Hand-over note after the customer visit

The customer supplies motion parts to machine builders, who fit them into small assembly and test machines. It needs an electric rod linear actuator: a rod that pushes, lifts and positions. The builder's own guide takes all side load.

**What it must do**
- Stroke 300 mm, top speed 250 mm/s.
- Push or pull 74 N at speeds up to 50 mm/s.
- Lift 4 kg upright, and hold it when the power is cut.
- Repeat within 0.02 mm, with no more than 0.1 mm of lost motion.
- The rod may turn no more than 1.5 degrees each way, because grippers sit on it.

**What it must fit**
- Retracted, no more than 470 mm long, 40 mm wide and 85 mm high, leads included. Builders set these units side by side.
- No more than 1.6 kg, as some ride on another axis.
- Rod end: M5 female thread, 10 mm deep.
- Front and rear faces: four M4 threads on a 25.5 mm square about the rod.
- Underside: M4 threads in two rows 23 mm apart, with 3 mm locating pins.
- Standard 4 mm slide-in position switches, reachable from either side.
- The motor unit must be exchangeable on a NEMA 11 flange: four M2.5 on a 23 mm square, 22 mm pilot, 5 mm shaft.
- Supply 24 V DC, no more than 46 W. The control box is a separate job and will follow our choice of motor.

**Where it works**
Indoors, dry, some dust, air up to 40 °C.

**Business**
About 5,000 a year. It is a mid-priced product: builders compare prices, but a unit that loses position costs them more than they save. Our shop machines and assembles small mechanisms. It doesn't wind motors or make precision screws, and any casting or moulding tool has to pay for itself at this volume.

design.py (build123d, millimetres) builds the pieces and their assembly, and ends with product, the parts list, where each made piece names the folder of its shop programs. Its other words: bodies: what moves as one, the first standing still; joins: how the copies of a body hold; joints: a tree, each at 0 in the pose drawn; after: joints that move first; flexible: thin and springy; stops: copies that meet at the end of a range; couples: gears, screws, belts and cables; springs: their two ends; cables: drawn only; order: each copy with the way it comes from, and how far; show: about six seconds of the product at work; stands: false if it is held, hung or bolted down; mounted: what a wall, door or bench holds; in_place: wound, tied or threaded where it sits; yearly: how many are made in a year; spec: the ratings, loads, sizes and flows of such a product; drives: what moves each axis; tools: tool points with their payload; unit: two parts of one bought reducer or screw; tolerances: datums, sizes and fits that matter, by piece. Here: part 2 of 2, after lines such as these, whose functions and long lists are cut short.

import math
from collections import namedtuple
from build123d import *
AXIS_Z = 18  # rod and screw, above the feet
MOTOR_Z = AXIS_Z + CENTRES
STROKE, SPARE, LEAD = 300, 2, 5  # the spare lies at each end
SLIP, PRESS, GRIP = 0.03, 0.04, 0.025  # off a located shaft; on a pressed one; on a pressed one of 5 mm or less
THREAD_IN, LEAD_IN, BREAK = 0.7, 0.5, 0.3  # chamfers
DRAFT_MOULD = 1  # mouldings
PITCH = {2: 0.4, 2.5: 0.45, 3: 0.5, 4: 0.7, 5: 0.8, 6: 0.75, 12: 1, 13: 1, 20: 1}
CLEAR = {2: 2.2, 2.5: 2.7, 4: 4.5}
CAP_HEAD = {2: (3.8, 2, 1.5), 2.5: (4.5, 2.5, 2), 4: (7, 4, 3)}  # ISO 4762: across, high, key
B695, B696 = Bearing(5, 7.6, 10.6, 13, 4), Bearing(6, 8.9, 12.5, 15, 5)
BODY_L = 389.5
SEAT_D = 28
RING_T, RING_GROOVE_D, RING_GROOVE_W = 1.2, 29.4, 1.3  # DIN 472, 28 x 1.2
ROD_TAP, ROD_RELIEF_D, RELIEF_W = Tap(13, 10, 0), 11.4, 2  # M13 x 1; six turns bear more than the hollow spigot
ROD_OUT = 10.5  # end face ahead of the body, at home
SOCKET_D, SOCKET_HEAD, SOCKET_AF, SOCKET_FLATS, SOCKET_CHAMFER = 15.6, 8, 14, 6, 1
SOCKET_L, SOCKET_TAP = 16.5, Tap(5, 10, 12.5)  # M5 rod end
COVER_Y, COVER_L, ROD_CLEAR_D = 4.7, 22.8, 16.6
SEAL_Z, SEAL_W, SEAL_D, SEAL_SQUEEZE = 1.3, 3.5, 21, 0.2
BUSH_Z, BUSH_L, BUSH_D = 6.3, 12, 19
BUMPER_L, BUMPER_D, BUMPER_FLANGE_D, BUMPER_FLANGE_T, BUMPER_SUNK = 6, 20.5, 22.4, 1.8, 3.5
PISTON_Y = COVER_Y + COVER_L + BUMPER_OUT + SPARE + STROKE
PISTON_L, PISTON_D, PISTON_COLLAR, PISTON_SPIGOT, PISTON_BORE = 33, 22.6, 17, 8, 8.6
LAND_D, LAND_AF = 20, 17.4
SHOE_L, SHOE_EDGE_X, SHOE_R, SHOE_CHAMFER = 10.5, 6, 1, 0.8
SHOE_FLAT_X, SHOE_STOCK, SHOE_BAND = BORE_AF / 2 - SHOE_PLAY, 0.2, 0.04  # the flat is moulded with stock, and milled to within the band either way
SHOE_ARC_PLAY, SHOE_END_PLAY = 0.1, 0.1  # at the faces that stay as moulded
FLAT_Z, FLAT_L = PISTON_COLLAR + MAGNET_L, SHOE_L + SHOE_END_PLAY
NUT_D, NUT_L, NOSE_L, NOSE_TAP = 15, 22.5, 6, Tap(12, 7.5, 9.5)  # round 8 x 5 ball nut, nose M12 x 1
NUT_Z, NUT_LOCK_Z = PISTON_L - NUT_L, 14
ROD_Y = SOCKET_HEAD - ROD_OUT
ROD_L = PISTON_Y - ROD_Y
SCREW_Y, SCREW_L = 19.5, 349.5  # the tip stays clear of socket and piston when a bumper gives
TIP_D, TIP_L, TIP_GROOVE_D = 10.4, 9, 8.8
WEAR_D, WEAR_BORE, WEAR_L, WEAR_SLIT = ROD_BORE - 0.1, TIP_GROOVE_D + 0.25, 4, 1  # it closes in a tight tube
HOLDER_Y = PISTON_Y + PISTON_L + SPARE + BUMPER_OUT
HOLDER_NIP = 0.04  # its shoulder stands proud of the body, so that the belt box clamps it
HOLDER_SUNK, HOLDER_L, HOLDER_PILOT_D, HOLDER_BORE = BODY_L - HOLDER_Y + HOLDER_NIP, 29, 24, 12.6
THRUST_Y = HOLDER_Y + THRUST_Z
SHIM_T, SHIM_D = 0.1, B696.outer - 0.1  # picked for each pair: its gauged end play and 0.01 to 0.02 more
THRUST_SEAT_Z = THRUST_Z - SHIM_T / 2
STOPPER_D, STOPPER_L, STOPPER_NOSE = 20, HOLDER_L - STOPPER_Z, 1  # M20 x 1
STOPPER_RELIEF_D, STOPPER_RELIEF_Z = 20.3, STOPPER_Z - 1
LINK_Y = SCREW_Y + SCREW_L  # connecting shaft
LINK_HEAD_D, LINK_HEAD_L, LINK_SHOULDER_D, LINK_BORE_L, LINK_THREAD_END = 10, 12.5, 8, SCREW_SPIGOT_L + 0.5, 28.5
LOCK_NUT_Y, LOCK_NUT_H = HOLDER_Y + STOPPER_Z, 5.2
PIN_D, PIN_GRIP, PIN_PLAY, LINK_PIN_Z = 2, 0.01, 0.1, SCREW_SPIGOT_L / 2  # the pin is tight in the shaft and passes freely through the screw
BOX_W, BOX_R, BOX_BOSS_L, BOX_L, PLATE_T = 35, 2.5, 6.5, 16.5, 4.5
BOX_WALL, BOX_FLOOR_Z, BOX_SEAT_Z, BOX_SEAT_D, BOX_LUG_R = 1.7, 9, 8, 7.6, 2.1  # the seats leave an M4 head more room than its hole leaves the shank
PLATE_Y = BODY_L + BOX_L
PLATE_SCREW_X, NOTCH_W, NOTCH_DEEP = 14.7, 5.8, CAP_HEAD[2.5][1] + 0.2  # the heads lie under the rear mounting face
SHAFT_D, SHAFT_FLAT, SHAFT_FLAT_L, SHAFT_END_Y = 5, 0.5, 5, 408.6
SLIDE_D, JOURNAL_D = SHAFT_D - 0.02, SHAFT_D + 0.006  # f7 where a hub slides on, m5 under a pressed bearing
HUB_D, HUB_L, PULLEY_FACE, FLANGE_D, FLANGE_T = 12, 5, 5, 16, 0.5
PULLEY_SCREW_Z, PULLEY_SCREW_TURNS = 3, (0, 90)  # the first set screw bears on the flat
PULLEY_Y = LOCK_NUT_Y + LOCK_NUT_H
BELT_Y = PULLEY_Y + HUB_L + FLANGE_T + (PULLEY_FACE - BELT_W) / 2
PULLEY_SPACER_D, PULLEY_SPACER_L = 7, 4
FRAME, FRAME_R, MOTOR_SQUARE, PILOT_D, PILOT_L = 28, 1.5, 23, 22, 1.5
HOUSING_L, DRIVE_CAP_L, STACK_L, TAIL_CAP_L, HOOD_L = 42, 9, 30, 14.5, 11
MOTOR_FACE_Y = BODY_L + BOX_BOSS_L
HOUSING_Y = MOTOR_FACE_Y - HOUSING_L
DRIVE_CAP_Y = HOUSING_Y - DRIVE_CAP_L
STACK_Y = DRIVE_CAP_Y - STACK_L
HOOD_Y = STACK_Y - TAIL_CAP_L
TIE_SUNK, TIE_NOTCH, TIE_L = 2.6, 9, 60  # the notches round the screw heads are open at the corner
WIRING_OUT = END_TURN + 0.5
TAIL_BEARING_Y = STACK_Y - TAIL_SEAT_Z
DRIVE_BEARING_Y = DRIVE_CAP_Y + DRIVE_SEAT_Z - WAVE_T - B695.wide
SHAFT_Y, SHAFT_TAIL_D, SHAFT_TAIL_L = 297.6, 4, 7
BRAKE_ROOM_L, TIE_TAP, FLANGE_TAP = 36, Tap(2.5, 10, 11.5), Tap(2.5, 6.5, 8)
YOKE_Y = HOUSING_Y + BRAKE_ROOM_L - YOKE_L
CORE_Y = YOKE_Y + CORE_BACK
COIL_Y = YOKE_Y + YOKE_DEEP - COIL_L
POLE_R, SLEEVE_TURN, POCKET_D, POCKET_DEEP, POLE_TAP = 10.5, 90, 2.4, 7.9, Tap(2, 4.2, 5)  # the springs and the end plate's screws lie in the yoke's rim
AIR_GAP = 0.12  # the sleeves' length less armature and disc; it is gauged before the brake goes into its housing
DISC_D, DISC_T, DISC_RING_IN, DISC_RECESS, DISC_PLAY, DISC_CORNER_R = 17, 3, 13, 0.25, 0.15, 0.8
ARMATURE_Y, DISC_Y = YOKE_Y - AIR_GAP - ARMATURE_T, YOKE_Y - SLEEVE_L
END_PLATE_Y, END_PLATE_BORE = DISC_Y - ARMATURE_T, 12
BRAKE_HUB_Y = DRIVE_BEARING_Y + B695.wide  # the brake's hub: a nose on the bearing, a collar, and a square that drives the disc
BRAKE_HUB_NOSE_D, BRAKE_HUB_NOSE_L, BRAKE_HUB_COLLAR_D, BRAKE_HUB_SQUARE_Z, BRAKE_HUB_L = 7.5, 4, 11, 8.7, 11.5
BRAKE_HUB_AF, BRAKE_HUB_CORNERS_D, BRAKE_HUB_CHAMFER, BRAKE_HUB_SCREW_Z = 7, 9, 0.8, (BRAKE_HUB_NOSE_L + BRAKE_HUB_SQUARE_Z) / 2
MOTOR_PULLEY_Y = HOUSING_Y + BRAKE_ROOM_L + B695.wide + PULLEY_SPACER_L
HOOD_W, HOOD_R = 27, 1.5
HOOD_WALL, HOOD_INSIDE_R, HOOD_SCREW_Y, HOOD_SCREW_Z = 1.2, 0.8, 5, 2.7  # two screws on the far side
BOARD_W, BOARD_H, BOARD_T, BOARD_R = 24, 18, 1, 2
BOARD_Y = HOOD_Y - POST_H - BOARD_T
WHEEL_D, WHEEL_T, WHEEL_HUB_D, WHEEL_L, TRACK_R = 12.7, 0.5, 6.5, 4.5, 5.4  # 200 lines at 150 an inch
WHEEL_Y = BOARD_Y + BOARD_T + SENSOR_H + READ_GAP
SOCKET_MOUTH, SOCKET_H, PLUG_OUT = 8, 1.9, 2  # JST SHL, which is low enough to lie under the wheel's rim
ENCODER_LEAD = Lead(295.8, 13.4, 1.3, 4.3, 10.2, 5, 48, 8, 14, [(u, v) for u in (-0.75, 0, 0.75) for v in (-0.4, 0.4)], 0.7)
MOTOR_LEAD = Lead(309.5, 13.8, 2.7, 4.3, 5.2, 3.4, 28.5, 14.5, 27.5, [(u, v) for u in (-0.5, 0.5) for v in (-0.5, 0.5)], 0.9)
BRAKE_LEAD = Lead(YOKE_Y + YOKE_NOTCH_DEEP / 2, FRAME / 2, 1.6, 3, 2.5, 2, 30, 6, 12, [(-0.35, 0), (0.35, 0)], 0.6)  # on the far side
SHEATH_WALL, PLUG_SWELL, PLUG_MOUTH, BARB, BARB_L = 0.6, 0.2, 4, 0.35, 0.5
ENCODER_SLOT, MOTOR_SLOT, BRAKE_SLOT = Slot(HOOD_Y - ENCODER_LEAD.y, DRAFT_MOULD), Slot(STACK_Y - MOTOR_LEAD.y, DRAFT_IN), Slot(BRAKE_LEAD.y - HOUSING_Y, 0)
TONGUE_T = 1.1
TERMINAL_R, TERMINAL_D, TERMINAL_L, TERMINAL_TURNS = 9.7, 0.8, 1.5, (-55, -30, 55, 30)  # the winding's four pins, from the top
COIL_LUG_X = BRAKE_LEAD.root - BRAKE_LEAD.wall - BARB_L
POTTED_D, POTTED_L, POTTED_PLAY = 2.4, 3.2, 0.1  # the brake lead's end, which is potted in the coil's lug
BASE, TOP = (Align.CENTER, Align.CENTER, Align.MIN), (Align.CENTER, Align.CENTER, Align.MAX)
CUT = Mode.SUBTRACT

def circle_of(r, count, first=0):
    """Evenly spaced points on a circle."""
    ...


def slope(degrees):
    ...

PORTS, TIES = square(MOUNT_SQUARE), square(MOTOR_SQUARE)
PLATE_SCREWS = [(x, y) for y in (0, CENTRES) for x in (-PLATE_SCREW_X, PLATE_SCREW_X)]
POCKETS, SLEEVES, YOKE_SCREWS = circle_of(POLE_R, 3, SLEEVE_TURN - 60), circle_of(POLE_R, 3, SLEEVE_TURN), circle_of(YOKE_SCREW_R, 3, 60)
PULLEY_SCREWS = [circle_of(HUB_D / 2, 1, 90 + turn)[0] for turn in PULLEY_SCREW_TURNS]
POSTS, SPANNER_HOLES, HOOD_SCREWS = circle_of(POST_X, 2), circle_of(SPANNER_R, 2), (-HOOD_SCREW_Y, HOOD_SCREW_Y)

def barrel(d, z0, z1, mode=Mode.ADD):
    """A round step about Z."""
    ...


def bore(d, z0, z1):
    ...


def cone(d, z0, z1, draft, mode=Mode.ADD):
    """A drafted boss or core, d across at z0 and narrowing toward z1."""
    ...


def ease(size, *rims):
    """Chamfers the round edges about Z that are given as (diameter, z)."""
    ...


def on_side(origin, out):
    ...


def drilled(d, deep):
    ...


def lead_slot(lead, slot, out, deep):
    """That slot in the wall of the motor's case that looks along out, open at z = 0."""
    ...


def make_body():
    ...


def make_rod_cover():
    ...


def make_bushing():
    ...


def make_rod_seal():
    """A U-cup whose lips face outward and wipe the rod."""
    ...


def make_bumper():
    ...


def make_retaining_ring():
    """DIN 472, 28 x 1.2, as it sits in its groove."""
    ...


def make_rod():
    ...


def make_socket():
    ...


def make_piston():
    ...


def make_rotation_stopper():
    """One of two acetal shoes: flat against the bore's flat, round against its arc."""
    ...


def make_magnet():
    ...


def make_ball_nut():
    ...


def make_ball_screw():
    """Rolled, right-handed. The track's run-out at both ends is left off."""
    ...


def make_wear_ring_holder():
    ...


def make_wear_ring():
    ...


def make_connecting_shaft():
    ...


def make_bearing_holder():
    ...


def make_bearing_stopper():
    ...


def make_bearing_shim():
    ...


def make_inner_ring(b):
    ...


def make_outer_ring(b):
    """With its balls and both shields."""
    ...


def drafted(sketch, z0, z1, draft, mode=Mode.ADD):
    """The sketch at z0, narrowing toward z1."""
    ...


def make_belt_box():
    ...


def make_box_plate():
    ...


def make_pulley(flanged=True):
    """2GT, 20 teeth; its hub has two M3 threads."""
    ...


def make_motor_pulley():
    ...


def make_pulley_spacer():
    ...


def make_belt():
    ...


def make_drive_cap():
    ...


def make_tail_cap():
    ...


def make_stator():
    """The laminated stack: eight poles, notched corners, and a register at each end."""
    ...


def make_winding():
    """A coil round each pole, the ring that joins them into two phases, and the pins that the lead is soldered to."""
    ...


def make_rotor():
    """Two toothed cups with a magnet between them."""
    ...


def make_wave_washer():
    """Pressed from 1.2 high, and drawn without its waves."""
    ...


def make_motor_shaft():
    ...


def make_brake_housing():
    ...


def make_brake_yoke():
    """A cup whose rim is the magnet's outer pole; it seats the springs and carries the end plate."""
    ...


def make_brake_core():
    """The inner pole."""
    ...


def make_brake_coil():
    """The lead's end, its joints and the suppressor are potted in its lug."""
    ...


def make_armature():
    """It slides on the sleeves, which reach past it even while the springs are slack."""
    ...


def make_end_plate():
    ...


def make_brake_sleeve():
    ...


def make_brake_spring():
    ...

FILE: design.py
def make_brake_disc():
    """It floats on the hub's square and rubs with the outer ring of each face."""
    with BuildPart() as disc:
        cone(DISC_D, 0, DISC_T, DRAFT_MOULD)
        cone(DISC_RING_IN, 0, DISC_RECESS, 45, CUT)
        cone(DISC_RING_IN, DISC_T, DISC_T - DISC_RECESS, 45, CUT)
        with BuildSketch():
            RectangleRounded(BRAKE_HUB_AF + DISC_PLAY, BRAKE_HUB_AF + DISC_PLAY, DISC_CORNER_R)
        extrude(amount=DISC_T, mode=CUT)
    return disc.part


def make_brake_hub():
    with BuildPart() as hub:
        barrel(BRAKE_HUB_NOSE_D, 0, BRAKE_HUB_NOSE_L)
        barrel(BRAKE_HUB_COLLAR_D, BRAKE_HUB_NOSE_L, BRAKE_HUB_SQUARE_Z)
        barrel(BRAKE_HUB_CORNERS_D, BRAKE_HUB_SQUARE_Z, BRAKE_HUB_L)
        bore(SHAFT_D, 0, BRAKE_HUB_L)
        ease(BRAKE_HUB_CHAMFER, (BRAKE_HUB_CORNERS_D, BRAKE_HUB_L))
        ease(BREAK, (SHAFT_D, 0), (BRAKE_HUB_COLLAR_D, BRAKE_HUB_NOSE_L), (BRAKE_HUB_COLLAR_D, BRAKE_HUB_SQUARE_Z))
        with BuildSketch(Plane.XY.offset(BRAKE_HUB_SQUARE_Z)):
            Circle(BRAKE_HUB_COLLAR_D)
            Rectangle(BRAKE_HUB_AF, BRAKE_HUB_AF, mode=CUT)
        extrude(amount=BRAKE_HUB_L, mode=CUT)
        with on_side((0, BRAKE_HUB_COLLAR_D / 2, BRAKE_HUB_SCREW_Z), (0, 1, 0)):
            drilled(3, BRAKE_HUB_COLLAR_D / 2)
    return hub.part


# ================================================================ Encoder and leads
def hood_room():
    """The inside of the encoder's cover."""
    with BuildSketch() as mouth:
        RectangleRounded(HOOD_W - 2 * HOOD_WALL, HOOD_W - 2 * HOOD_WALL, HOOD_INSIDE_R + 0.3)
    with BuildPart() as room:
        drafted(mouth.sketch, 0, HOOD_L - HOOD_WALL, DRAFT_MOULD)
        fillet(edges().group_by(Axis.Z)[-1], HOOD_INSIDE_R)
    return room.part


def hood_outside():
    with BuildSketch() as rim:
        RectangleRounded(HOOD_W, HOOD_W, HOOD_R + 0.3)
    with BuildPart() as hood:
        drafted(rim.sketch, 0, HOOD_L, DRAFT_MOULD)
        fillet(edges().group_by(Axis.Z)[-1], HOOD_R)
    return hood.part


def hood_slot():
    """The cover slides over the plugged-in lead, whose grommet fills this slot."""
    return lead_slot(ENCODER_LEAD, ENCODER_SLOT, (0, 1, 0), (FRAME - HOOD_W) / 2 + 2 * HOOD_WALL)


def make_encoder_cover():
    with BuildPart() as hood:
        add(hood_outside())
        add(hood_room(), mode=CUT)
        add(hood_slot(), mode=CUT)
        for y in HOOD_SCREWS:
            with on_side((-HOOD_W / 2, y, HOOD_SCREW_Z), (-1, 0, 0)):
                drilled(CLEAR[2], 2 * HOOD_WALL)
    return hood.part


def make_encoder_board():
    with BuildPart() as board:
        with BuildSketch():
            RectangleRounded(BOARD_W, BOARD_H, BOARD_R)
            with Locations(*POSTS):
                Circle(CLEAR[2] / 2, mode=CUT)
        extrude(amount=BOARD_T)
    return board.part


def make_code_wheel():
    with BuildPart() as wheel:
        barrel(WHEEL_D, 0, WHEEL_T)
        barrel(WHEEL_HUB_D, 0, WHEEL_L)
        bore(SHAFT_TAIL_D, 0, WHEEL_L)
    return wheel.part


def make_board_socket():
    """JST SM06B-SHLS-TF; its mouth is at the origin and looks along +Y."""
    with BuildPart() as socket:
        Box(8.8, 4.3, SOCKET_H, align=(Align.CENTER, Align.MAX, Align.MIN))
        with Locations((0, 0, SOCKET_H / 2)):
            Box(6.6, 3, 1.2, align=(Align.CENTER, Align.MAX, Align.CENTER), mode=CUT)
    return socket.part


def make_board_plug():
    """JST SHLP-06V-S-B."""
    with BuildPart() as plug:
        Box(7, PLUG_OUT, SOCKET_H, align=(Align.CENTER, Align.MIN, Align.MIN))
        with Locations((0, 0, SOCKET_H / 2)):
            Box(6.6 + 2 * PRESS, 3, 1.2, align=(Align.CENTER, Align.MAX, Align.CENTER))
    return plug.part


def make_lead(lead, slot):
    """The sheath: it rises along Z from a grommet, whose barb lies behind the wall, and turns to +Y. A tongue closes the slot in that wall."""
    inner = lead.d - 2 * SHEATH_WALL
    with BuildPart() as sheath:
        with BuildLine(Plane.YZ):
            FilletPolyline((0, -lead.wall), (0, lead.rise), (lead.run, lead.rise), radius=lead.bend)
        with BuildSketch(Plane.XY.offset(-lead.wall)):
            Circle(lead.d / 2)
            Circle(inner / 2, mode=CUT)
        sweep()
        barrel(lead.d + 2 * BARB, 0.1, lead.rise - lead.bend - 0.1)
        cone(lead.d + 2 * BARB, -lead.wall, -lead.wall - BARB_L, 45)
        with BuildSketch():
            Trapezoid(lead.d + 2 * slot.long * slope(slot.draft), slot.long, 90 - slot.draft, rotation=180, align=(Align.CENTER, Align.MAX))
        extrude(amount=TONGUE_T, dir=(0, 0, -1))
        bore(inner, -lead.wall - BARB_L, lead.rise - lead.bend - 0.1)
        with BuildSketch(Plane.XZ.offset(-lead.run)):
            with Locations((0, lead.rise)):
                Circle((lead.d + PLUG_SWELL / 2) / 2)
                Circle(inner / 2, mode=CUT)
        extrude(amount=lead.sleeve)
    return sheath.part


def make_brake_lead():
    """Its sheath runs on past the barb, into the coil's lug."""
    barb_end = -BRAKE_LEAD.wall - BARB_L
    with BuildPart() as sheath:
        add(make_lead(BRAKE_LEAD, BRAKE_SLOT))
        barrel(POTTED_D, barb_end - POTTED_L, barb_end)
        bore(BRAKE_LEAD.d - 2 * SHEATH_WALL, barb_end - POTTED_L, barb_end)
    return sheath.part


def make_plug(lead):
    """A round plug with a key and a pin for each core."""
    d, floor = lead.d + PLUG_SWELL, lead.plug - PLUG_MOUTH
    with BuildPart() as plug:
        barrel(d, 0, lead.plug)
        ease(PLUG_SWELL, (d, 0), (d, lead.plug))
        bore(d - 1, floor, lead.plug)
        with Locations((0, d / 2 - 0.5, floor)):
            Box(0.5, 0.6, PLUG_MOUTH - 0.5, align=BASE)
        with Locations(*circle_of(d / 2 - 1.2, len(lead.cores), 0 if len(lead.cores) != 4 else 45)):
            barrel(0.4, floor, lead.plug - 1)
    return plug.part


# ================================================================ Standard parts
def hex_socket(key, z, deep):
    add(Solid.extrude(Face(Wire.make_polygon([(x, y, z) for x, y in circle_of(key / math.sqrt(3), 6)])), (0, 0, -deep)), mode=CUT)


def make_cap_screw(d, length):
    across, high, key = CAP_HEAD[d]
    with BuildPart() as screw:
        barrel(across, 0, high)
        barrel(d, -length, 0)
        ease(d / 10, (across, high), (d, -length))
        hex_socket(key, high, 0.55 * high)
    return screw.part


def make_pan_screw(d, length):
    with BuildPart() as screw:
        barrel(2 * d, 0, 0.8 * d)
        fillet(edges().group_by(Axis.Z)[-1], 0.4 * d)
        barrel(d, -length, 0)
        with Locations((0, 0, 0.8 * d)):
            for turn in (0, 90):
                Box(d, d / 4, d / 2, rotation=(0, 0, turn), align=TOP, mode=CUT)
    return screw.part


def make_sunk_screw(d, length):
    with BuildPart() as screw:
        cone(2.24 * d, 0, -0.62 * d, 45)
        barrel(d, -length, 0)
        hex_socket(0.65 * d, 0, d / 2)
    return screw.part


def make_set_screw(d, length):
    with BuildPart() as screw:
        barrel(d, -length, 0)
        ease(0.12 * d, (d, -length))
        hex_socket(d / 2, 0, 0.4 * length)
    return screw.part


def make_pin(length):
    with BuildPart() as pin:
        barrel(PIN_D, 0, length)
        ease(0.2, (PIN_D, 0), (PIN_D, length))
    return pin.part


def make_lock_nut():
    """DIN 934 M6 x 0.75; it has the sizes of ISO 4032."""
    flats, high = 10, LOCK_NUT_H
    with BuildPart() as nut:
        barrel(flats + 1.6, 0, high)
        ease(0.7, (flats + 1.6, 0), (flats + 1.6, high))
        with BuildSketch():
            RegularPolygon(flats / 2, 6, major_radius=False)
        extrude(amount=high, mode=Mode.INTERSECT)
        bore(B696.bore, 0, high)
    return nut.part


# ================================================================ Places
def rearward(y, z=AXIS_Z):
    """A piece whose own Z points to the rear."""
    return Plane((0, y, z), x_dir=(-1, 0, 0), z_dir=(0, 1, 0)).location


def forward(y, z=AXIS_Z):
    return Plane((0, y, z), x_dir=(1, 0, 0), z_dir=(0, -1, 0)).location


LEADS = {"Encoder": (ENCODER_LEAD, Pos(0, ENCODER_LEAD.y, MOTOR_Z + ENCODER_LEAD.root)),
         "Motor": (MOTOR_LEAD, Pos(0, MOTOR_LEAD.y, MOTOR_Z + MOTOR_LEAD.root)),
         "Brake": (BRAKE_LEAD, Plane((-BRAKE_LEAD.root, BRAKE_LEAD.y, MOTOR_Z), x_dir=(0, 0, -1), z_dir=(-1, 0, 0)).location)}


def plug_place(name):
    lead, place = LEADS[name]
    return place * rearward(lead.run, lead.rise)


SIDEWAYS = Rot(0, 0, 90)  # the motor shaft stands with its flats to the near side, away from the leads
PULLEYS = (rearward(PULLEY_Y), rearward(MOTOR_PULLEY_Y, MOTOR_Z) * SIDEWAYS)
BRAKE_HUB = rearward(BRAKE_HUB_Y, MOTOR_Z) * SIDEWAYS
MOTOR_BEARINGS_Y = (TAIL_BEARING_Y, DRIVE_BEARING_Y, HOUSING_Y + BRAKE_ROOM_L)
THRUST_BEARINGS_Y = (THRUST_Y, THRUST_Y + B696.wide)
SHIM_Y = HOLDER_Y + THRUST_SEAT_Z + B696.wide
FLAT_TOP = SHAFT_D / 2 - SHAFT_FLAT  # where a set screw's tip bears
PULLEY_SCREW_PLACES = [Rot(0, 0, turn) * Location((0, tip + 3, PULLEY_SCREW_Z), (-90, 0, 0)) for turn, tip in zip(PULLEY_SCREW_TURNS, (FLAT_TOP, SLIDE_D / 2))]

if __name__ == "__main__":
    bumper, shoe = make_bumper(), make_rotation_stopper()
    thrust_inner, thrust_outer = make_inner_ring(B696), make_outer_ring(B696)
    motor_inner, motor_outer = make_inner_ring(B695), make_outer_ring(B695)
    box_screw, small_screw, tie_screw = make_cap_screw(4, 16), make_cap_screw(2.5, 8), make_cap_screw(2.5, TIE_L)
    pan_screw, yoke_screw, set_screw = make_pan_screw(2, 5), make_sunk_screw(2, 10), make_set_screw(3, 3)
    sleeve, spring, brake_screw = make_brake_sleeve(), make_brake_spring(), make_cap_screw(2, 10)
    on_board = rearward(BOARD_Y + BOARD_T, MOTOR_Z) * Pos(0, SOCKET_MOUTH)
    hood_side = (HOOD_SCREW_Z - 2) * slope(DRAFT_MOULD) - HOOD_W / 2
    assembly = Compound(children=[
        rearward(0) * make_body(),  # Body-1
        rearward(COVER_Y) * make_rod_cover(),  # Rod cover-1
        rearward(COVER_Y - RING_T) * make_retaining_ring(),  # Retaining ring-1
        rearward(COVER_Y + SEAL_Z + 0.3) * make_rod_seal(),  # Rod seal-1
        rearward(COVER_Y + BUSH_Z) * make_bushing(),  # Bushing-1
        rearward(COVER_Y + COVER_L - BUMPER_SUNK) * bumper,  # Bumper-1
        forward(HOLDER_Y + BUMPER_SUNK) * bumper,  # Bumper-2
        rearward(ROD_Y) * make_rod(),  # Rod-1
        rearward(-ROD_OUT) * make_socket(),  # Socket-1
        rearward(PISTON_Y) * make_piston(),  # Piston-1
        rearward(PISTON_Y + PISTON_COLLAR) * make_magnet(),  # Magnet-1
        *[rearward(PISTON_Y + FLAT_Z + SHOE_END_PLAY / 2) * Rot(0, 0, turn) * shoe for turn in (0, 180)],  # Rotation stopper
        rearward(PISTON_Y + NUT_Z) * make_ball_nut(),  # Ball nut-1
        Pos(0, PISTON_Y + NUT_LOCK_Z, AXIS_Z + (NUT_D - SLIP) / 2 + 4) * make_set_screw(3, 4),  # Nut set screw-1
        rearward(SCREW_Y) * make_ball_screw(),  # Ball screw-1
        rearward(SCREW_Y - TIP_L) * make_wear_ring_holder(),  # Wear ring holder-1
        rearward(SCREW_Y - (TIP_L + WEAR_L) / 2) * make_wear_ring(),  # Wear ring-1
        rearward(LINK_Y) * make_connecting_shaft(),  # Connecting shaft-1
        Location((-LINK_HEAD_D / 2, LINK_Y + LINK_PIN_Z, AXIS_Z), (0, 90, 0)) * make_pin(LINK_HEAD_D),  # Parallel pin-1
        rearward(HOLDER_Y) * make_bearing_holder(),  # Bearing holder-1
        *[rearward(y) * thrust_inner for y in THRUST_BEARINGS_Y],  # Screw bearing inner
        *[rearward(y) * thrust_outer for y in (SHIM_Y - B696.wide, SHIM_Y + SHIM_T)],  # Screw bearing outer
        rearward(SHIM_Y) * make_bearing_shim(),  # Bearing shim-1
        rearward(LOCK_NUT_Y) * make_lock_nut(),  # Lock nut-1
        rearward(SHIM_Y + SHIM_T + B696.wide) * make_bearing_stopper(),  # Bearing stopper-1
        rearward(BODY_L) * make_belt_box(),  # Belt box-1
        *[rearward(BODY_L + BOX_SEAT_Z) * Pos(p) * box_screw for p in PORTS],  # Box screw
        rearward(PLATE_Y) * make_box_plate(),  # Box plate-1
        *[rearward(PLATE_Y + PLATE_T - NOTCH_DEEP) * Pos(p) * small_screw for p in PLATE_SCREWS],  # Plate screw
        PULLEYS[0] * make_pulley(),  # Pulley-1
        PULLEYS[1] * make_motor_pulley(),  # Motor pulley-1
        rearward(MOTOR_PULLEY_Y - PULLEY_SPACER_L, MOTOR_Z) * make_pulley_spacer(),  # Pulley spacer-1
        *[pulley * place * set_screw for pulley in PULLEYS for place in PULLEY_SCREW_PLACES],  # Pulley set screw
        rearward(BELT_Y) * make_belt(),  # Belt-1
        *[rearward(BODY_L + BOX_FLOOR_Z, MOTOR_Z) * Pos(p) * small_screw for p in TIES],  # Motor screw
        forward(STACK_Y, MOTOR_Z) * make_tail_cap(),  # Tail cap-1
        rearward(STACK_Y, MOTOR_Z) * make_stator(),  # Stator-1
        rearward(STACK_Y, MOTOR_Z) * make_winding(),  # Stator winding-1
        rearward(STACK_Y, MOTOR_Z) * make_rotor(),  # Rotor-1
        rearward(SHAFT_Y, MOTOR_Z) * SIDEWAYS * make_motor_shaft(),  # Motor shaft-1
        *[rearward(y, MOTOR_Z) * motor_inner for y in MOTOR_BEARINGS_Y],  # Motor bearing inner
        *[rearward(y, MOTOR_Z) * motor_outer for y in MOTOR_BEARINGS_Y],  # Motor bearing outer
        rearward(DRIVE_BEARING_Y + B695.wide, MOTOR_Z) * make_wave_washer(),  # Wave washer-1
        rearward(DRIVE_CAP_Y, MOTOR_Z) * make_drive_cap(),  # Drive cap-1
        *[forward(HOOD_Y + TIE_SUNK, MOTOR_Z) * Pos(p) * tie_screw for p in TIES],  # Tie screw
        rearward(HOUSING_Y, MOTOR_Z) * make_brake_housing(),  # Brake housing-1
        rearward(YOKE_Y, MOTOR_Z) * make_brake_yoke(),  # Brake yoke-1
        rearward(CORE_Y, MOTOR_Z) * make_brake_core(),  # Brake core-1
        *[rearward(MOTOR_FACE_Y + PILOT_L, MOTOR_Z) * Pos(p) * yoke_screw for p in YOKE_SCREWS],  # Yoke screw
        rearward(COIL_Y, MOTOR_Z) * make_brake_coil(),  # Brake coil-1
        *[rearward(YOKE_Y - AIR_GAP, MOTOR_Z) * Pos(p) * spring for p in POCKETS],  # Brake spring
        *[rearward(DISC_Y, MOTOR_Z) * Pos(p) * sleeve for p in SLEEVES],  # Brake sleeve
        rearward(ARMATURE_Y, MOTOR_Z) * make_armature(),  # Armature-1
        rearward(DISC_Y, MOTOR_Z) * make_brake_disc(),  # Brake disc-1
        rearward(END_PLATE_Y, MOTOR_Z) * make_end_plate(),  # End plate-1
        *[rearward(END_PLATE_Y, MOTOR_Z) * Pos(p) * Rot(180, 0, 0) * brake_screw for p in SLEEVES],  # Brake screw
        BRAKE_HUB * make_brake_hub(),  # Brake hub-1
        BRAKE_HUB * Location((0, FLAT_TOP + 3, BRAKE_HUB_SCREW_Z), (-90, 0, 0)) * set_screw,  # Hub set screw-1
        rearward(WHEEL_Y, MOTOR_Z) * make_code_wheel(),  # Code wheel-1
        rearward(BOARD_Y, MOTOR_Z) * make_encoder_board(),  # Encoder board-1
        *[forward(BOARD_Y, MOTOR_Z) * Pos(p) * pan_screw for p in POSTS],  # Board screw
        on_board * make_board_socket(),  # Board socket-1
        on_board * make_board_plug(),  # Board plug-1
        forward(HOOD_Y, MOTOR_Z) * make_encoder_cover(),  # Encoder cover-1
        *[Location((hood_side, HOOD_Y - HOOD_SCREW_Z, MOTOR_Z + y), (0, -90, 0)) * pan_screw for y in HOOD_SCREWS],  # Cover screw
        LEADS["Encoder"][1] * make_lead(ENCODER_LEAD, ENCODER_SLOT),  # Encoder lead-1
        plug_place("Encoder") * make_plug(ENCODER_LEAD),  # Encoder plug-1
        LEADS["Motor"][1] * make_lead(MOTOR_LEAD, MOTOR_SLOT),  # Motor lead-1
        plug_place("Motor") * make_plug(MOTOR_LEAD),  # Motor plug-1
        LEADS["Brake"][1] * make_brake_lead(),  # Brake lead-1
        plug_place("Brake") * make_plug(BRAKE_LEAD),  # Brake plug-1
    ])


# ================================================================ Product
def made(name, material, finish, **more):
    return {name: {"folder": name.lower().replace(" ", "_"), "material": material, "finish": finish, **more}}


def thread(male, d, z0, z1):
    return [{"male": male, "d": d, "pitch": PITCH[d], "from": [0, 0, z0], "to": [0, 0, z1]}]


def copies(name, *numbers):
    return [f"{name}-{k}" for k in numbers]


def bearing(name, k):
    return [f"{name} bearing inner-{k}", f"{name} bearing outer-{k}"]


def put(names, way=None, travel=None):
    step = {"put": [names] if isinstance(names, str) else names}
    return {**step, "from": way, "travel": travel} if way else step


def spot(place, x, y, z):
    return [round(v, 3) for v in (place * Pos(x, y, z)).position]


def cores(name, ends_at, finishes, onward=None):
    """Each core of a lead, from its plug through the sheath to ends_at from the motor's axis, and onward to a terminal of its own."""
    lead, place = LEADS[name]
    turn = Location((0, 0, 0), place.orientation)
    for k, ((u, v), finish) in enumerate(zip(lead.cores, finishes)):
        way = [((u, lead.run, lead.rise - v), (0, -1, 0)), ((u, lead.bend, lead.rise - v), (0, -1, 0)),
               ((u, v, lead.rise - lead.bend), (0, 0, -1)), ((u, v, ends_at - lead.root), (0, 0, -1)), *(onward[k:k + 1] if onward else [])]
        yield {"d": lead.core_d, "finish": finish + " plastic", "through": [["frame", spot(place, *p), spot(turn, *w)] for p, w in way]}

def winding_pin(turn):
    """Where a core meets its pin after running round the bearing's boss, and its heading there, as seen from the motor's lead."""
    a, side = math.radians(turn), math.copysign(1, turn)
    y = STACK_Y - WIRING_OUT - TERMINAL_L + MOTOR_LEAD.core_d / 2 - MOTOR_LEAD.y
    return (TERMINAL_R * math.sin(a), y, TERMINAL_R * math.cos(a) - MOTOR_LEAD.root), (side * math.cos(a), 0, -side * math.sin(a))


FRONT, REAR, UP, DOWN, NEAR, FAR = [0, -1, 0], [0, 1, 0], [0, 0, 1], [0, 0, -1], [1, 0, 0], [-1, 0, 0]
BALL_SCREW = "ball screw 8 x 5, rolled C7, axial play no more than 0.03, ends machined, with round nut 15 x 22.5, nose M12 x 1"
STATOR = "wound stator of a two-phase hybrid stepper motor, 28 x 30, 24 V 1.4 A"
LEAD_NAMES = {"Encoder": "moulded right-angle encoder lead, 6 x 0.08 mm2, with grommet and keyed plug, 5 V DC from the controller",
              "Motor": "moulded right-angle motor lead, 4 x 0.2 mm2, with grommet and keyed plug, 24 V 2 A",
              "Brake": "moulded right-angle brake lead, 2 x 0.08 mm2, with grommet and keyed plug, 24 V DC"}
HUB_THREADS = [{"male": False, "d": 3, "pitch": PITCH[3], "from": [round(x, 3), round(y, 3), PULLEY_SCREW_Z],
                "to": [round(x * SHAFT_D / HUB_D, 3), round(y * SHAFT_D / HUB_D, 3), PULLEY_SCREW_Z]} for x, y in PULLEY_SCREWS]
BAR, CASTING, STEEL = "aluminium 6061-T6", "aluminium A380", "free-cutting steel 11SMnPb30"

product = {
    "name": "Electric rod actuator, size 16, 300 mm stroke, with brake",
    "yearly": 5000,
    "pieces": {
        **made("Body", "aluminium 6063-T6", "aluminium"),
        **made("Rod cover", BAR, "aluminium"),
        **made("Bushing", "phosphor bronze", "bronze"),
        **made("Rod seal", "rubber NBR", "black rubber"),
        **made("Bumper", "TPU", "#c9a85a plastic"),
        **made("Rod", "stainless steel 304", "chrome", threads=thread(False, ROD_TAP.d, 0, ROD_TAP.deep) + thread(False, ROD_TAP.d, ROD_L, ROD_L - ROD_TAP.deep)),
        **made("Socket", STEEL, "nickel", threads=thread(True, ROD_TAP.d, SOCKET_L, SOCKET_HEAD + RELIEF_W)),
        **made("Piston", BAR, "aluminium", threads=thread(True, ROD_TAP.d, -PISTON_SPIGOT, -RELIEF_W) + thread(False, NOSE_TAP.d, NUT_Z, NUT_Z - NOSE_TAP.deep)),
        **made("Rotation stopper", "acetal (POM)", "white plastic"),
        **made("Wear ring holder", "stainless steel 303", "stainless steel"),
        **made("Wear ring", "acetal (POM)", "white plastic", flexible=True),
        **made("Connecting shaft", STEEL, "nickel"),
        **made("Bearing holder", BAR, "aluminium", threads=thread(False, STOPPER_D, HOLDER_L, STOPPER_RELIEF_Z + RELIEF_W)),
        **made("Bearing stopper", BAR, "aluminium", threads=thread(True, STOPPER_D, STOPPER_NOSE, STOPPER_L)),
        **made("Belt box", CASTING, "#262626 paint"),
        **made("Box plate", CASTING, "#262626 paint"),  # laser-marked on its rear: prop an upright load before the belt comes off, and guard the space beneath it
        **made("Tail cap", CASTING, "aluminium"),
        **made("Drive cap", CASTING, "aluminium"),
        **made("Motor shaft", "stainless steel 303", "stainless steel"),
        **made("Brake housing", "aluminium 6063-T6", "aluminium"),
        **made("Brake yoke", STEEL, "zinc steel"),
        **made("Brake core", STEEL, "zinc steel"),
        **made("Armature", "steel DC01", "nickel"),
        **made("Brake spring", "stainless spring steel 301", "stainless steel"),
        **made("End plate", "steel DC01", "nickel"),
        **made("Brake sleeve", "stainless steel 303", "stainless steel"),
        **made("Brake disc", "bakelite", "brown plastic"),  # a phenolic friction compound
        **made("Brake hub", STEEL, "zinc steel"),
        **made("Encoder board", "FR4", "green plastic"),
        **made("Encoder cover", "PBT-GF30", "#a4a6a8 plastic"),
        "Ball screw": {"bought": BALL_SCREW, "material": "bearing steel 100Cr6", "finish": "steel", "grams": 125},
        "Ball nut": {"bought": BALL_SCREW, "material": "alloy steel 42CrMo4", "finish": "steel", "grams": 22, "threads": thread(True, NOSE_TAP.d, -NOSE_L, 0)},
        "Magnet": {"bought": "bonded neodymium ring magnet 22.4 x 20.1 x 3, Br 0.65 T, magnetised axially", "material": "bonded NdFeB", "finish": "dark grey plastic", "grams": 1.4},
        "Retaining ring": {"bought": "internal retaining ring (circlip) DIN 472 28 x 1.2", "material": "spring steel", "finish": "blackened steel", "grams": 1.8, "flexible": True},
        "Screw bearing inner": {"bought": "BEARING 696"},
        "Screw bearing outer": {"bought": "BEARING 696"},
        "Bearing shim": {"bought": "precision shim ring 12.6 x 14.9 x 0.1, from a set of 0.05 to 0.15 in steps of 0.01", "material": "stainless spring steel 301", "finish": "stainless steel", "grams": 0.04},
        "Motor bearing inner": {"bought": "BEARING 695"},
        "Motor bearing outer": {"bought": "BEARING 695"},
        "Wave washer": {"bought": "wave spring washer for 13 mm bearings, 12.5 x 10.1, 1.2 high when free", "material": "spring steel", "finish": "blackened steel", "grams": 0.1, "flexible": True},
        "Pulley": {"bought": "timing pulley 2GT, 20 teeth, for a 4 mm belt, bore 5 H7, two flanges, hub tapped 2 x M3", "material": BAR, "finish": "aluminium", "grams": 2.8, "threads": HUB_THREADS},
        "Motor pulley": {"bought": "timing pulley 2GT, 20 teeth, for a 4 mm belt, bore 5 H7, no flanges, hub tapped 2 x M3", "material": BAR, "finish": "aluminium", "grams": 2.3, "threads": HUB_THREADS},
        "Pulley spacer": {"bought": "bearing spacer 5.1 x 7 x 4", "material": "stainless steel 303", "finish": "stainless steel", "grams": 0.6},
        "Belt": {"bought": "toothed belt 104-2GT-4, glass cord", "material": "rubber CR", "finish": "black rubber", "grams": 0.6},
        "Stator": {"bought": STATOR, "material": "electrical steel", "finish": "#161616 paint", "grams": 80},
        "Stator winding": {"bought": STATOR, "material": "copper", "finish": "copper", "grams": 14},
        "Rotor": {"bought": "magnet rotor of a hybrid stepper motor, 15.8 x 30, 50 teeth", "material": "electrical steel", "finish": "steel", "grams": 36},
        "Brake coil": {"bought": "potted brake coil 17 x 11.2 x 17, 24 V DC 3 W, with suppressor diode", "material": "copper", "finish": "copper", "grams": 11},
        "Code wheel": {"bought": "reflective code wheel, 200 lines, with push-on hub for a 4 mm shaft", "material": "aluminium", "finish": "chrome", "grams": 0.7},
        "Board socket": {"bought": "JST SM06B-SHLS-TF socket", "material": "PA6", "finish": "white plastic", "grams": 0.1},
        "Board plug": {"bought": "JST SHLP-06V-S-B keyed plug", "material": "PA6", "finish": "white plastic", "grams": 0.1},
        **{f"{name} lead": {"bought": sold, "material": "TPU", "finish": "#d8d8d8 plastic", "grams": 1.5} for name, sold in LEAD_NAMES.items()},
        **{f"{name} plug": {"bought": sold, "material": "PA6", "finish": "#d8d8d8 plastic", "grams": 0.5} for name, sold in LEAD_NAMES.items()},
        "Parallel pin": {"bought": "ISO2338 2x10"},
        "Lock nut": {"bought": "ISO4032 M6x0.75"},
        "Box screw": {"bought": "ISO4762 M4x16"},
        "Plate screw": {"bought": "ISO4762 M2.5x8", "finish": "nickel"},
        "Motor screw": {"bought": "ISO4762 M2.5x8"},
        "Tie screw": {"bought": "ISO4762 M2.5x60", "finish": "nickel"},  # a motor maker's long screw with this standard's head
        "Yoke screw": {"bought": "ISO10642 M2x10"},
        "Brake screw": {"bought": "ISO4762 M2x10"},
        "Board screw": {"bought": "ISO7045 M2x5"},
        "Cover screw": {"bought": "ISO7045 M2x5"},
        "Pulley set screw": {"bought": "ISO4026 M3x3"},
        "Nut set screw": {"bought": "ISO4026 M3x4"},
        "Hub set screw": {"bought": "ISO4026 M3x3"},
    },
    "bodies": {
        "frame": ["Body-1"],
        "rod": ["Rod-1", "Socket-1", "Piston-1", "Magnet-1", "Ball nut-1", "Nut set screw-1", *copies("Rotation stopper", 1, 2)],
        # The wear ring is free to turn in its groove
        "screw": ["Ball screw-1", "Connecting shaft-1", "Parallel pin-1", "Wear ring holder-1", "Wear ring-1", "Lock nut-1", "Pulley-1",
                  *copies("Pulley set screw", 1, 2), *copies("Screw bearing inner", 1, 2)],
        # The released brake disc floats along its hub
        "rotor": ["Motor shaft-1", "Rotor-1", "Brake hub-1", "Brake disc-1", "Hub set screw-1", "Code wheel-1", "Motor pulley-1", "Pulley spacer-1",
                  *copies("Pulley set screw", 3, 4), *copies("Motor bearing inner", 1, 2, 3)],
        "armature": ["Armature-1"],
    },
    "joins": [
        ["Bushing-1", "Rod cover-1", "press"], ["Retaining ring-1", "Body-1", "snap"], ["Rod seal-1", "Rod cover-1", "snap"],
        ["Bumper-1", "Rod cover-1", "snap"], ["Bumper-2", "Bearing holder-1", "snap"],
        # Thread locker; the set screws have it too
        ["Rod-1", "Piston-1", "glue"], ["Socket-1", "Rod-1", "glue"], ["Lock nut-1", "Connecting shaft-1", "glue"], ["Bearing stopper-1", "Bearing holder-1", "glue"],
        # Retaining compound takes up the play; the pin would carry thrust and torque alone
        ["Connecting shaft-1", "Ball screw-1", "glue"], ["Parallel pin-1", "Connecting shaft-1", "press"],
        ["Wear ring holder-1", "Ball screw-1", "press"], ["Wear ring-1", "Wear ring holder-1", "snap"],
        *[[shoe, "Piston-1", "press"] for shoe in copies("Rotation stopper", 1, 2)],
        ["Rotor-1", "Motor shaft-1", "glue"], ["Code wheel-1", "Motor shaft-1", "press"],
        *[[ring, "Motor shaft-1", "press"] for ring in copies("Motor bearing inner", 1, 2)],
        ["Motor bearing inner-3", "Motor shaft-1", "glue"],  # slides to its place, where retaining compound fixes it
        ["Brake coil-1", "Brake yoke-1", "glue"], ["Brake core-1", "Brake yoke-1", "press"],
        ["Brake lead-1", "Brake coil-1", "glue"],  # polyurethane potting compound on the primed sheath, cured before the coil is moved
        ["Board socket-1", "Encoder board-1", "solder"], ["Board plug-1", "Board socket-1", "press"],
    ],
    "joints": [
        {"name": "stroke", "type": "slide", "on": "frame", "moves": "rod", "at": [0, COVER_Y + BUSH_Z + BUSH_L / 2, AXIS_Z], "axis": FRONT,
         "range": [-SPARE, STROKE + SPARE], "after": {"brake": AIR_GAP}},
        {"name": "screw", "type": "hinge", "on": "frame", "moves": "screw", "at": [0, THRUST_Y + B696.wide, AXIS_Z], "axis": REAR},
        {"name": "motor", "type": "hinge", "on": "frame", "moves": "rotor", "at": [0, DRIVE_BEARING_Y, MOTOR_Z], "axis": REAR},
        {"name": "brake", "type": "slide", "on": "frame", "moves": "armature", "at": [0, ARMATURE_Y, MOTOR_Z], "axis": REAR, "range": [0, AIR_GAP]},
    ],
    "stops": [
        {"joint": "stroke", "at": -SPARE, "between": ["Piston-1", "Bumper-2"]},
        {"joint": "stroke", "at": STROKE + SPARE, "between": ["Piston-1", "Bumper-1"]},
        {"joint": "brake", "at": 0, "between": ["Armature-1", "Brake disc-1"]},
        {"joint": "brake", "at": AIR_GAP, "between": ["Armature-1", "Brake yoke-1"]},
    ],
    "couples": [
        {"follows": "screw", "drive": "stroke", "ratio": 360 / LEAD, "between": ["Ball screw-1", "Ball nut-1"], "unit": True},
        {"follows": "motor", "drive": "screw", "between": ["Motor pulley-1", "Pulley-1"], "belt": "Belt-1"},
    ],
    "springs": [{"copy": f"Brake spring-{k}", "from": ["armature", spot(rearward(YOKE_Y, MOTOR_Z), x, y, -AIR_GAP)],
                 "to": ["frame", spot(rearward(YOKE_Y, MOTOR_Z), x, y, POCKET_DEEP)]} for k, (x, y) in enumerate(POCKETS, 1)],
    # 0.07 N m running and 0.11 N m at most, through the 1:1 belt and the 5 mm lead at 85%
    # The rated push is given up to 50 mm/s; at full speed the motor has enough for the payload
    "drives": [{"joint": "stroke", "by": ["Stator-1", "Rotor-1"], "rated": 74, "peak": 115, "speed": 250, "brake": True}],
    "tools": [{"on": "Socket-1", "at": [0, -ROD_OUT, AXIS_Z], "payload_kg": 4}],
    # All rails come from the controller, a box of its own; its stop button cuts the first two together, and the springs set the brake.
    #   24 V motor, 1.4 A a phase, 43 W at most: two H-bridges -> motor plug -> four cores (A, /A, B, /B) -> stator winding
    #   24 V brake, 0.125 A: lock output -> brake plug -> two cores -> brake coil, which has its suppressor
    #   5 V logic, 0.1 A: encoder input -> encoder plug -> six cores (5 V, 0 V, A, /A, B, /B) -> J1 on the encoder board
    "cables": [*cores("Motor", MOTOR_LEAD.root - MOTOR_LEAD.wall, ("brown", "red", "orange", "yellow"), [winding_pin(turn) for turn in TERMINAL_TURNS]),
               *cores("Brake", COIL_LUG_X - POTTED_L, ("red", "black")),
               *cores("Encoder", SOCKET_MOUTH + PLUG_OUT, ("red", "black", "brown", "orange", "blue", "white"))],
    "order": [
        {"group": "holder", "steps": [put("Bearing holder-1"), put("Bumper-2", FRONT, 10), put(bearing("Screw", 1), REAR, 25),
                                      put("Bearing shim-1", REAR, 25), put(bearing("Screw", 2), REAR, 25)]},
        {"group": "ram", "steps": [
            put(["Ball screw-1", "Ball nut-1"]), put("Connecting shaft-1", REAR, 15), put("Parallel pin-1", NEAR, 15),
            put("Piston-1", FRONT, 360), put("Nut set screw-1", UP, 10), put("Magnet-1", REAR, 65),
            put("Rotation stopper-1", FAR, 15), put("Rotation stopper-2", NEAR, 15),
            put("Wear ring holder-1", FRONT, 15), put("Wear ring-1", FRONT, 10), put("Rod-1", FRONT, 330), put("Socket-1", FRONT, 15),
            put("@holder", REAR, 45), put("Lock nut-1", REAR, 25), put("Bearing stopper-1", REAR, 25),
            put("Pulley-1", REAR, 15), put("Pulley set screw-1", UP, 20), put("Pulley set screw-2", NEAR, 20)]},
        {"group": "rod guide", "steps": [put("Rod cover-1"), put("Bushing-1", REAR, 20), put("Rod seal-1", FRONT, 10), put("Bumper-1", REAR, 10)]},
        {"group": "rotor", "steps": [put("Motor shaft-1"), put("Rotor-1", FRONT, 50), put(bearing("Motor", 1), FRONT, 15), put(bearing("Motor", 2), REAR, 65)]},
        # The winder solders each lead to its pins in the open, tests the winding, and pots the brake lead's end in the coil's lug
        {"group": "stator", "steps": [put(["Stator-1", "Stator winding-1"]), put(["Motor lead-1", "Motor plug-1"], UP, 10)]},
        {"group": "coil", "steps": [put("Brake coil-1"), put(["Brake lead-1", "Brake plug-1"], FAR, 10)]},
        # Three pins of a jig stand in the rim's threads and locate sleeves and end plate, until each gives way to its screw
        {"group": "yoke", "steps": [
            put("Brake yoke-1"), put("Brake core-1", FRONT, 25), put("@coil", FRONT, 25),
            put(copies("Brake spring", 1, 2, 3), FRONT, 10), put(copies("Brake sleeve", 1, 2, 3), FRONT, 10), put("Armature-1", FRONT, 10),
            put("Brake disc-1", FRONT, 10), put("End plate-1", FRONT, 10), put(copies("Brake screw", 1, 2, 3), FRONT, 15)]},
        {"group": "brake", "steps": [put("Brake housing-1"), put(bearing("Motor", 3), FRONT, 45), put("@yoke", FRONT, 40), put(copies("Yoke screw", 1, 2, 3), REAR, 15)]},
        {"group": "board", "steps": [put("Encoder board-1"), put("Board socket-1", REAR, 5)]},
        {"group": "motor", "steps": [
            put("Tail cap-1"), put("@stator", REAR, 15), put("@rotor", REAR, 55),
            put("Wave washer-1", REAR, 60), put("Drive cap-1", REAR, 70), put("Brake hub-1", REAR, 60), put("Hub set screw-1", NEAR, 20),
            put("@brake", REAR, 60),  # the shaft is turned until the hub's square enters the disc
            put(copies("Tie screw", 1, 2, 3, 4), FRONT, 65),
            put("Code wheel-1", FRONT, 12),  # the shaft stands on an anvil, and the pressing tool stops on the board's posts, which sets the read gap
            put("@board", FRONT, 10), put(copies("Board screw", 1, 2), FRONT, 10), put("Board plug-1", UP, 10),
            put(["Encoder lead-1", "Encoder plug-1"], UP, 10), put("Encoder cover-1", FRONT, 12), put(copies("Cover screw", 1, 2), FAR, 10),
            put("Pulley spacer-1", REAR, 20), put("Motor pulley-1", REAR, 15), put("Pulley set screw-3", NEAR, 20), put("Pulley set screw-4", DOWN, 20)]},
        put("Body-1"), put("@ram", REAR, 405), put("@rod guide", FRONT, 45), put("Retaining ring-1", FRONT, 20),
        put("Belt box-1", REAR, 25), put(copies("Box screw", 1, 2, 3, 4), REAR, 30),
        put("@motor", FRONT, 15), put(copies("Motor screw", 1, 2, 3, 4), REAR, 20),
        # With the motor slid down, the endless belt is looped over the flanged pulley and pushed on to the plain one; then the motor is drawn up and tightened
        {"put": ["Belt-1"], "in_place": "wound"},
        put("Box plate-1", REAR, 10), put(copies("Plate screw", 1, 2, 3, 4), REAR, 12),
    ],
    "show": [
        {"move": {"brake": AIR_GAP}, "seconds": 0.3}, {"move": {"stroke": 270}, "seconds": 1.8}, {"move": {"stroke": STROKE}, "seconds": 1, "steady": True},
        {"move": {"stroke": STROKE / 2}, "seconds": 1.2}, {"move": {"stroke": 0}, "seconds": 1.2}, {"move": {"brake": 0}, "seconds": 0.3},
    ],
    # Each shoe lies on its seat while its flat is milled, and is gauged from there
    "tolerances": {"Rotation stopper": {"datums": [[LAND_AF / 2, 0, SHOE_L / 2]], "features": [{"at": [SHOE_FLAT_X, 0, SHOE_L / 2], "place": SHOE_BAND}]},
                   # The holder's length to its shoulder sets how far the belt box nips it
                   "Bearing holder": {"features": [{"at": [(SEAT_D + HOLDER_PILOT_D) / 4, 0, 0], "place": HOLDER_NIP / 2}]}},
    "stands": False,
    "mounted": ["Body-1"],
    "spec": {
        "size": [BOX_W, ROD_OUT + PLATE_Y + PLATE_T, None],
        "grams": 1320,
        "volts": 24,
        "watts": 46,  # motor 43, brake 3
        "mates": [["Socket-1", "M5"], ["Body-1", "holes 25.5"], ["Box plate-1", "holes 25.5"], ["Brake housing-1", "NEMA 11"]],
        "loads": [{"on": "Socket-1", "newtons": 74, "way": way, "at": [0, -ROD_OUT, AXIS_Z]} for way in (REAR, FRONT)],
        "work": [{"drive": "stroke", "by": "motor", "out": "stroke", "travel": STROKE + 2 * SPARE, "newtons": 74, "rated": 115}],
    },
}
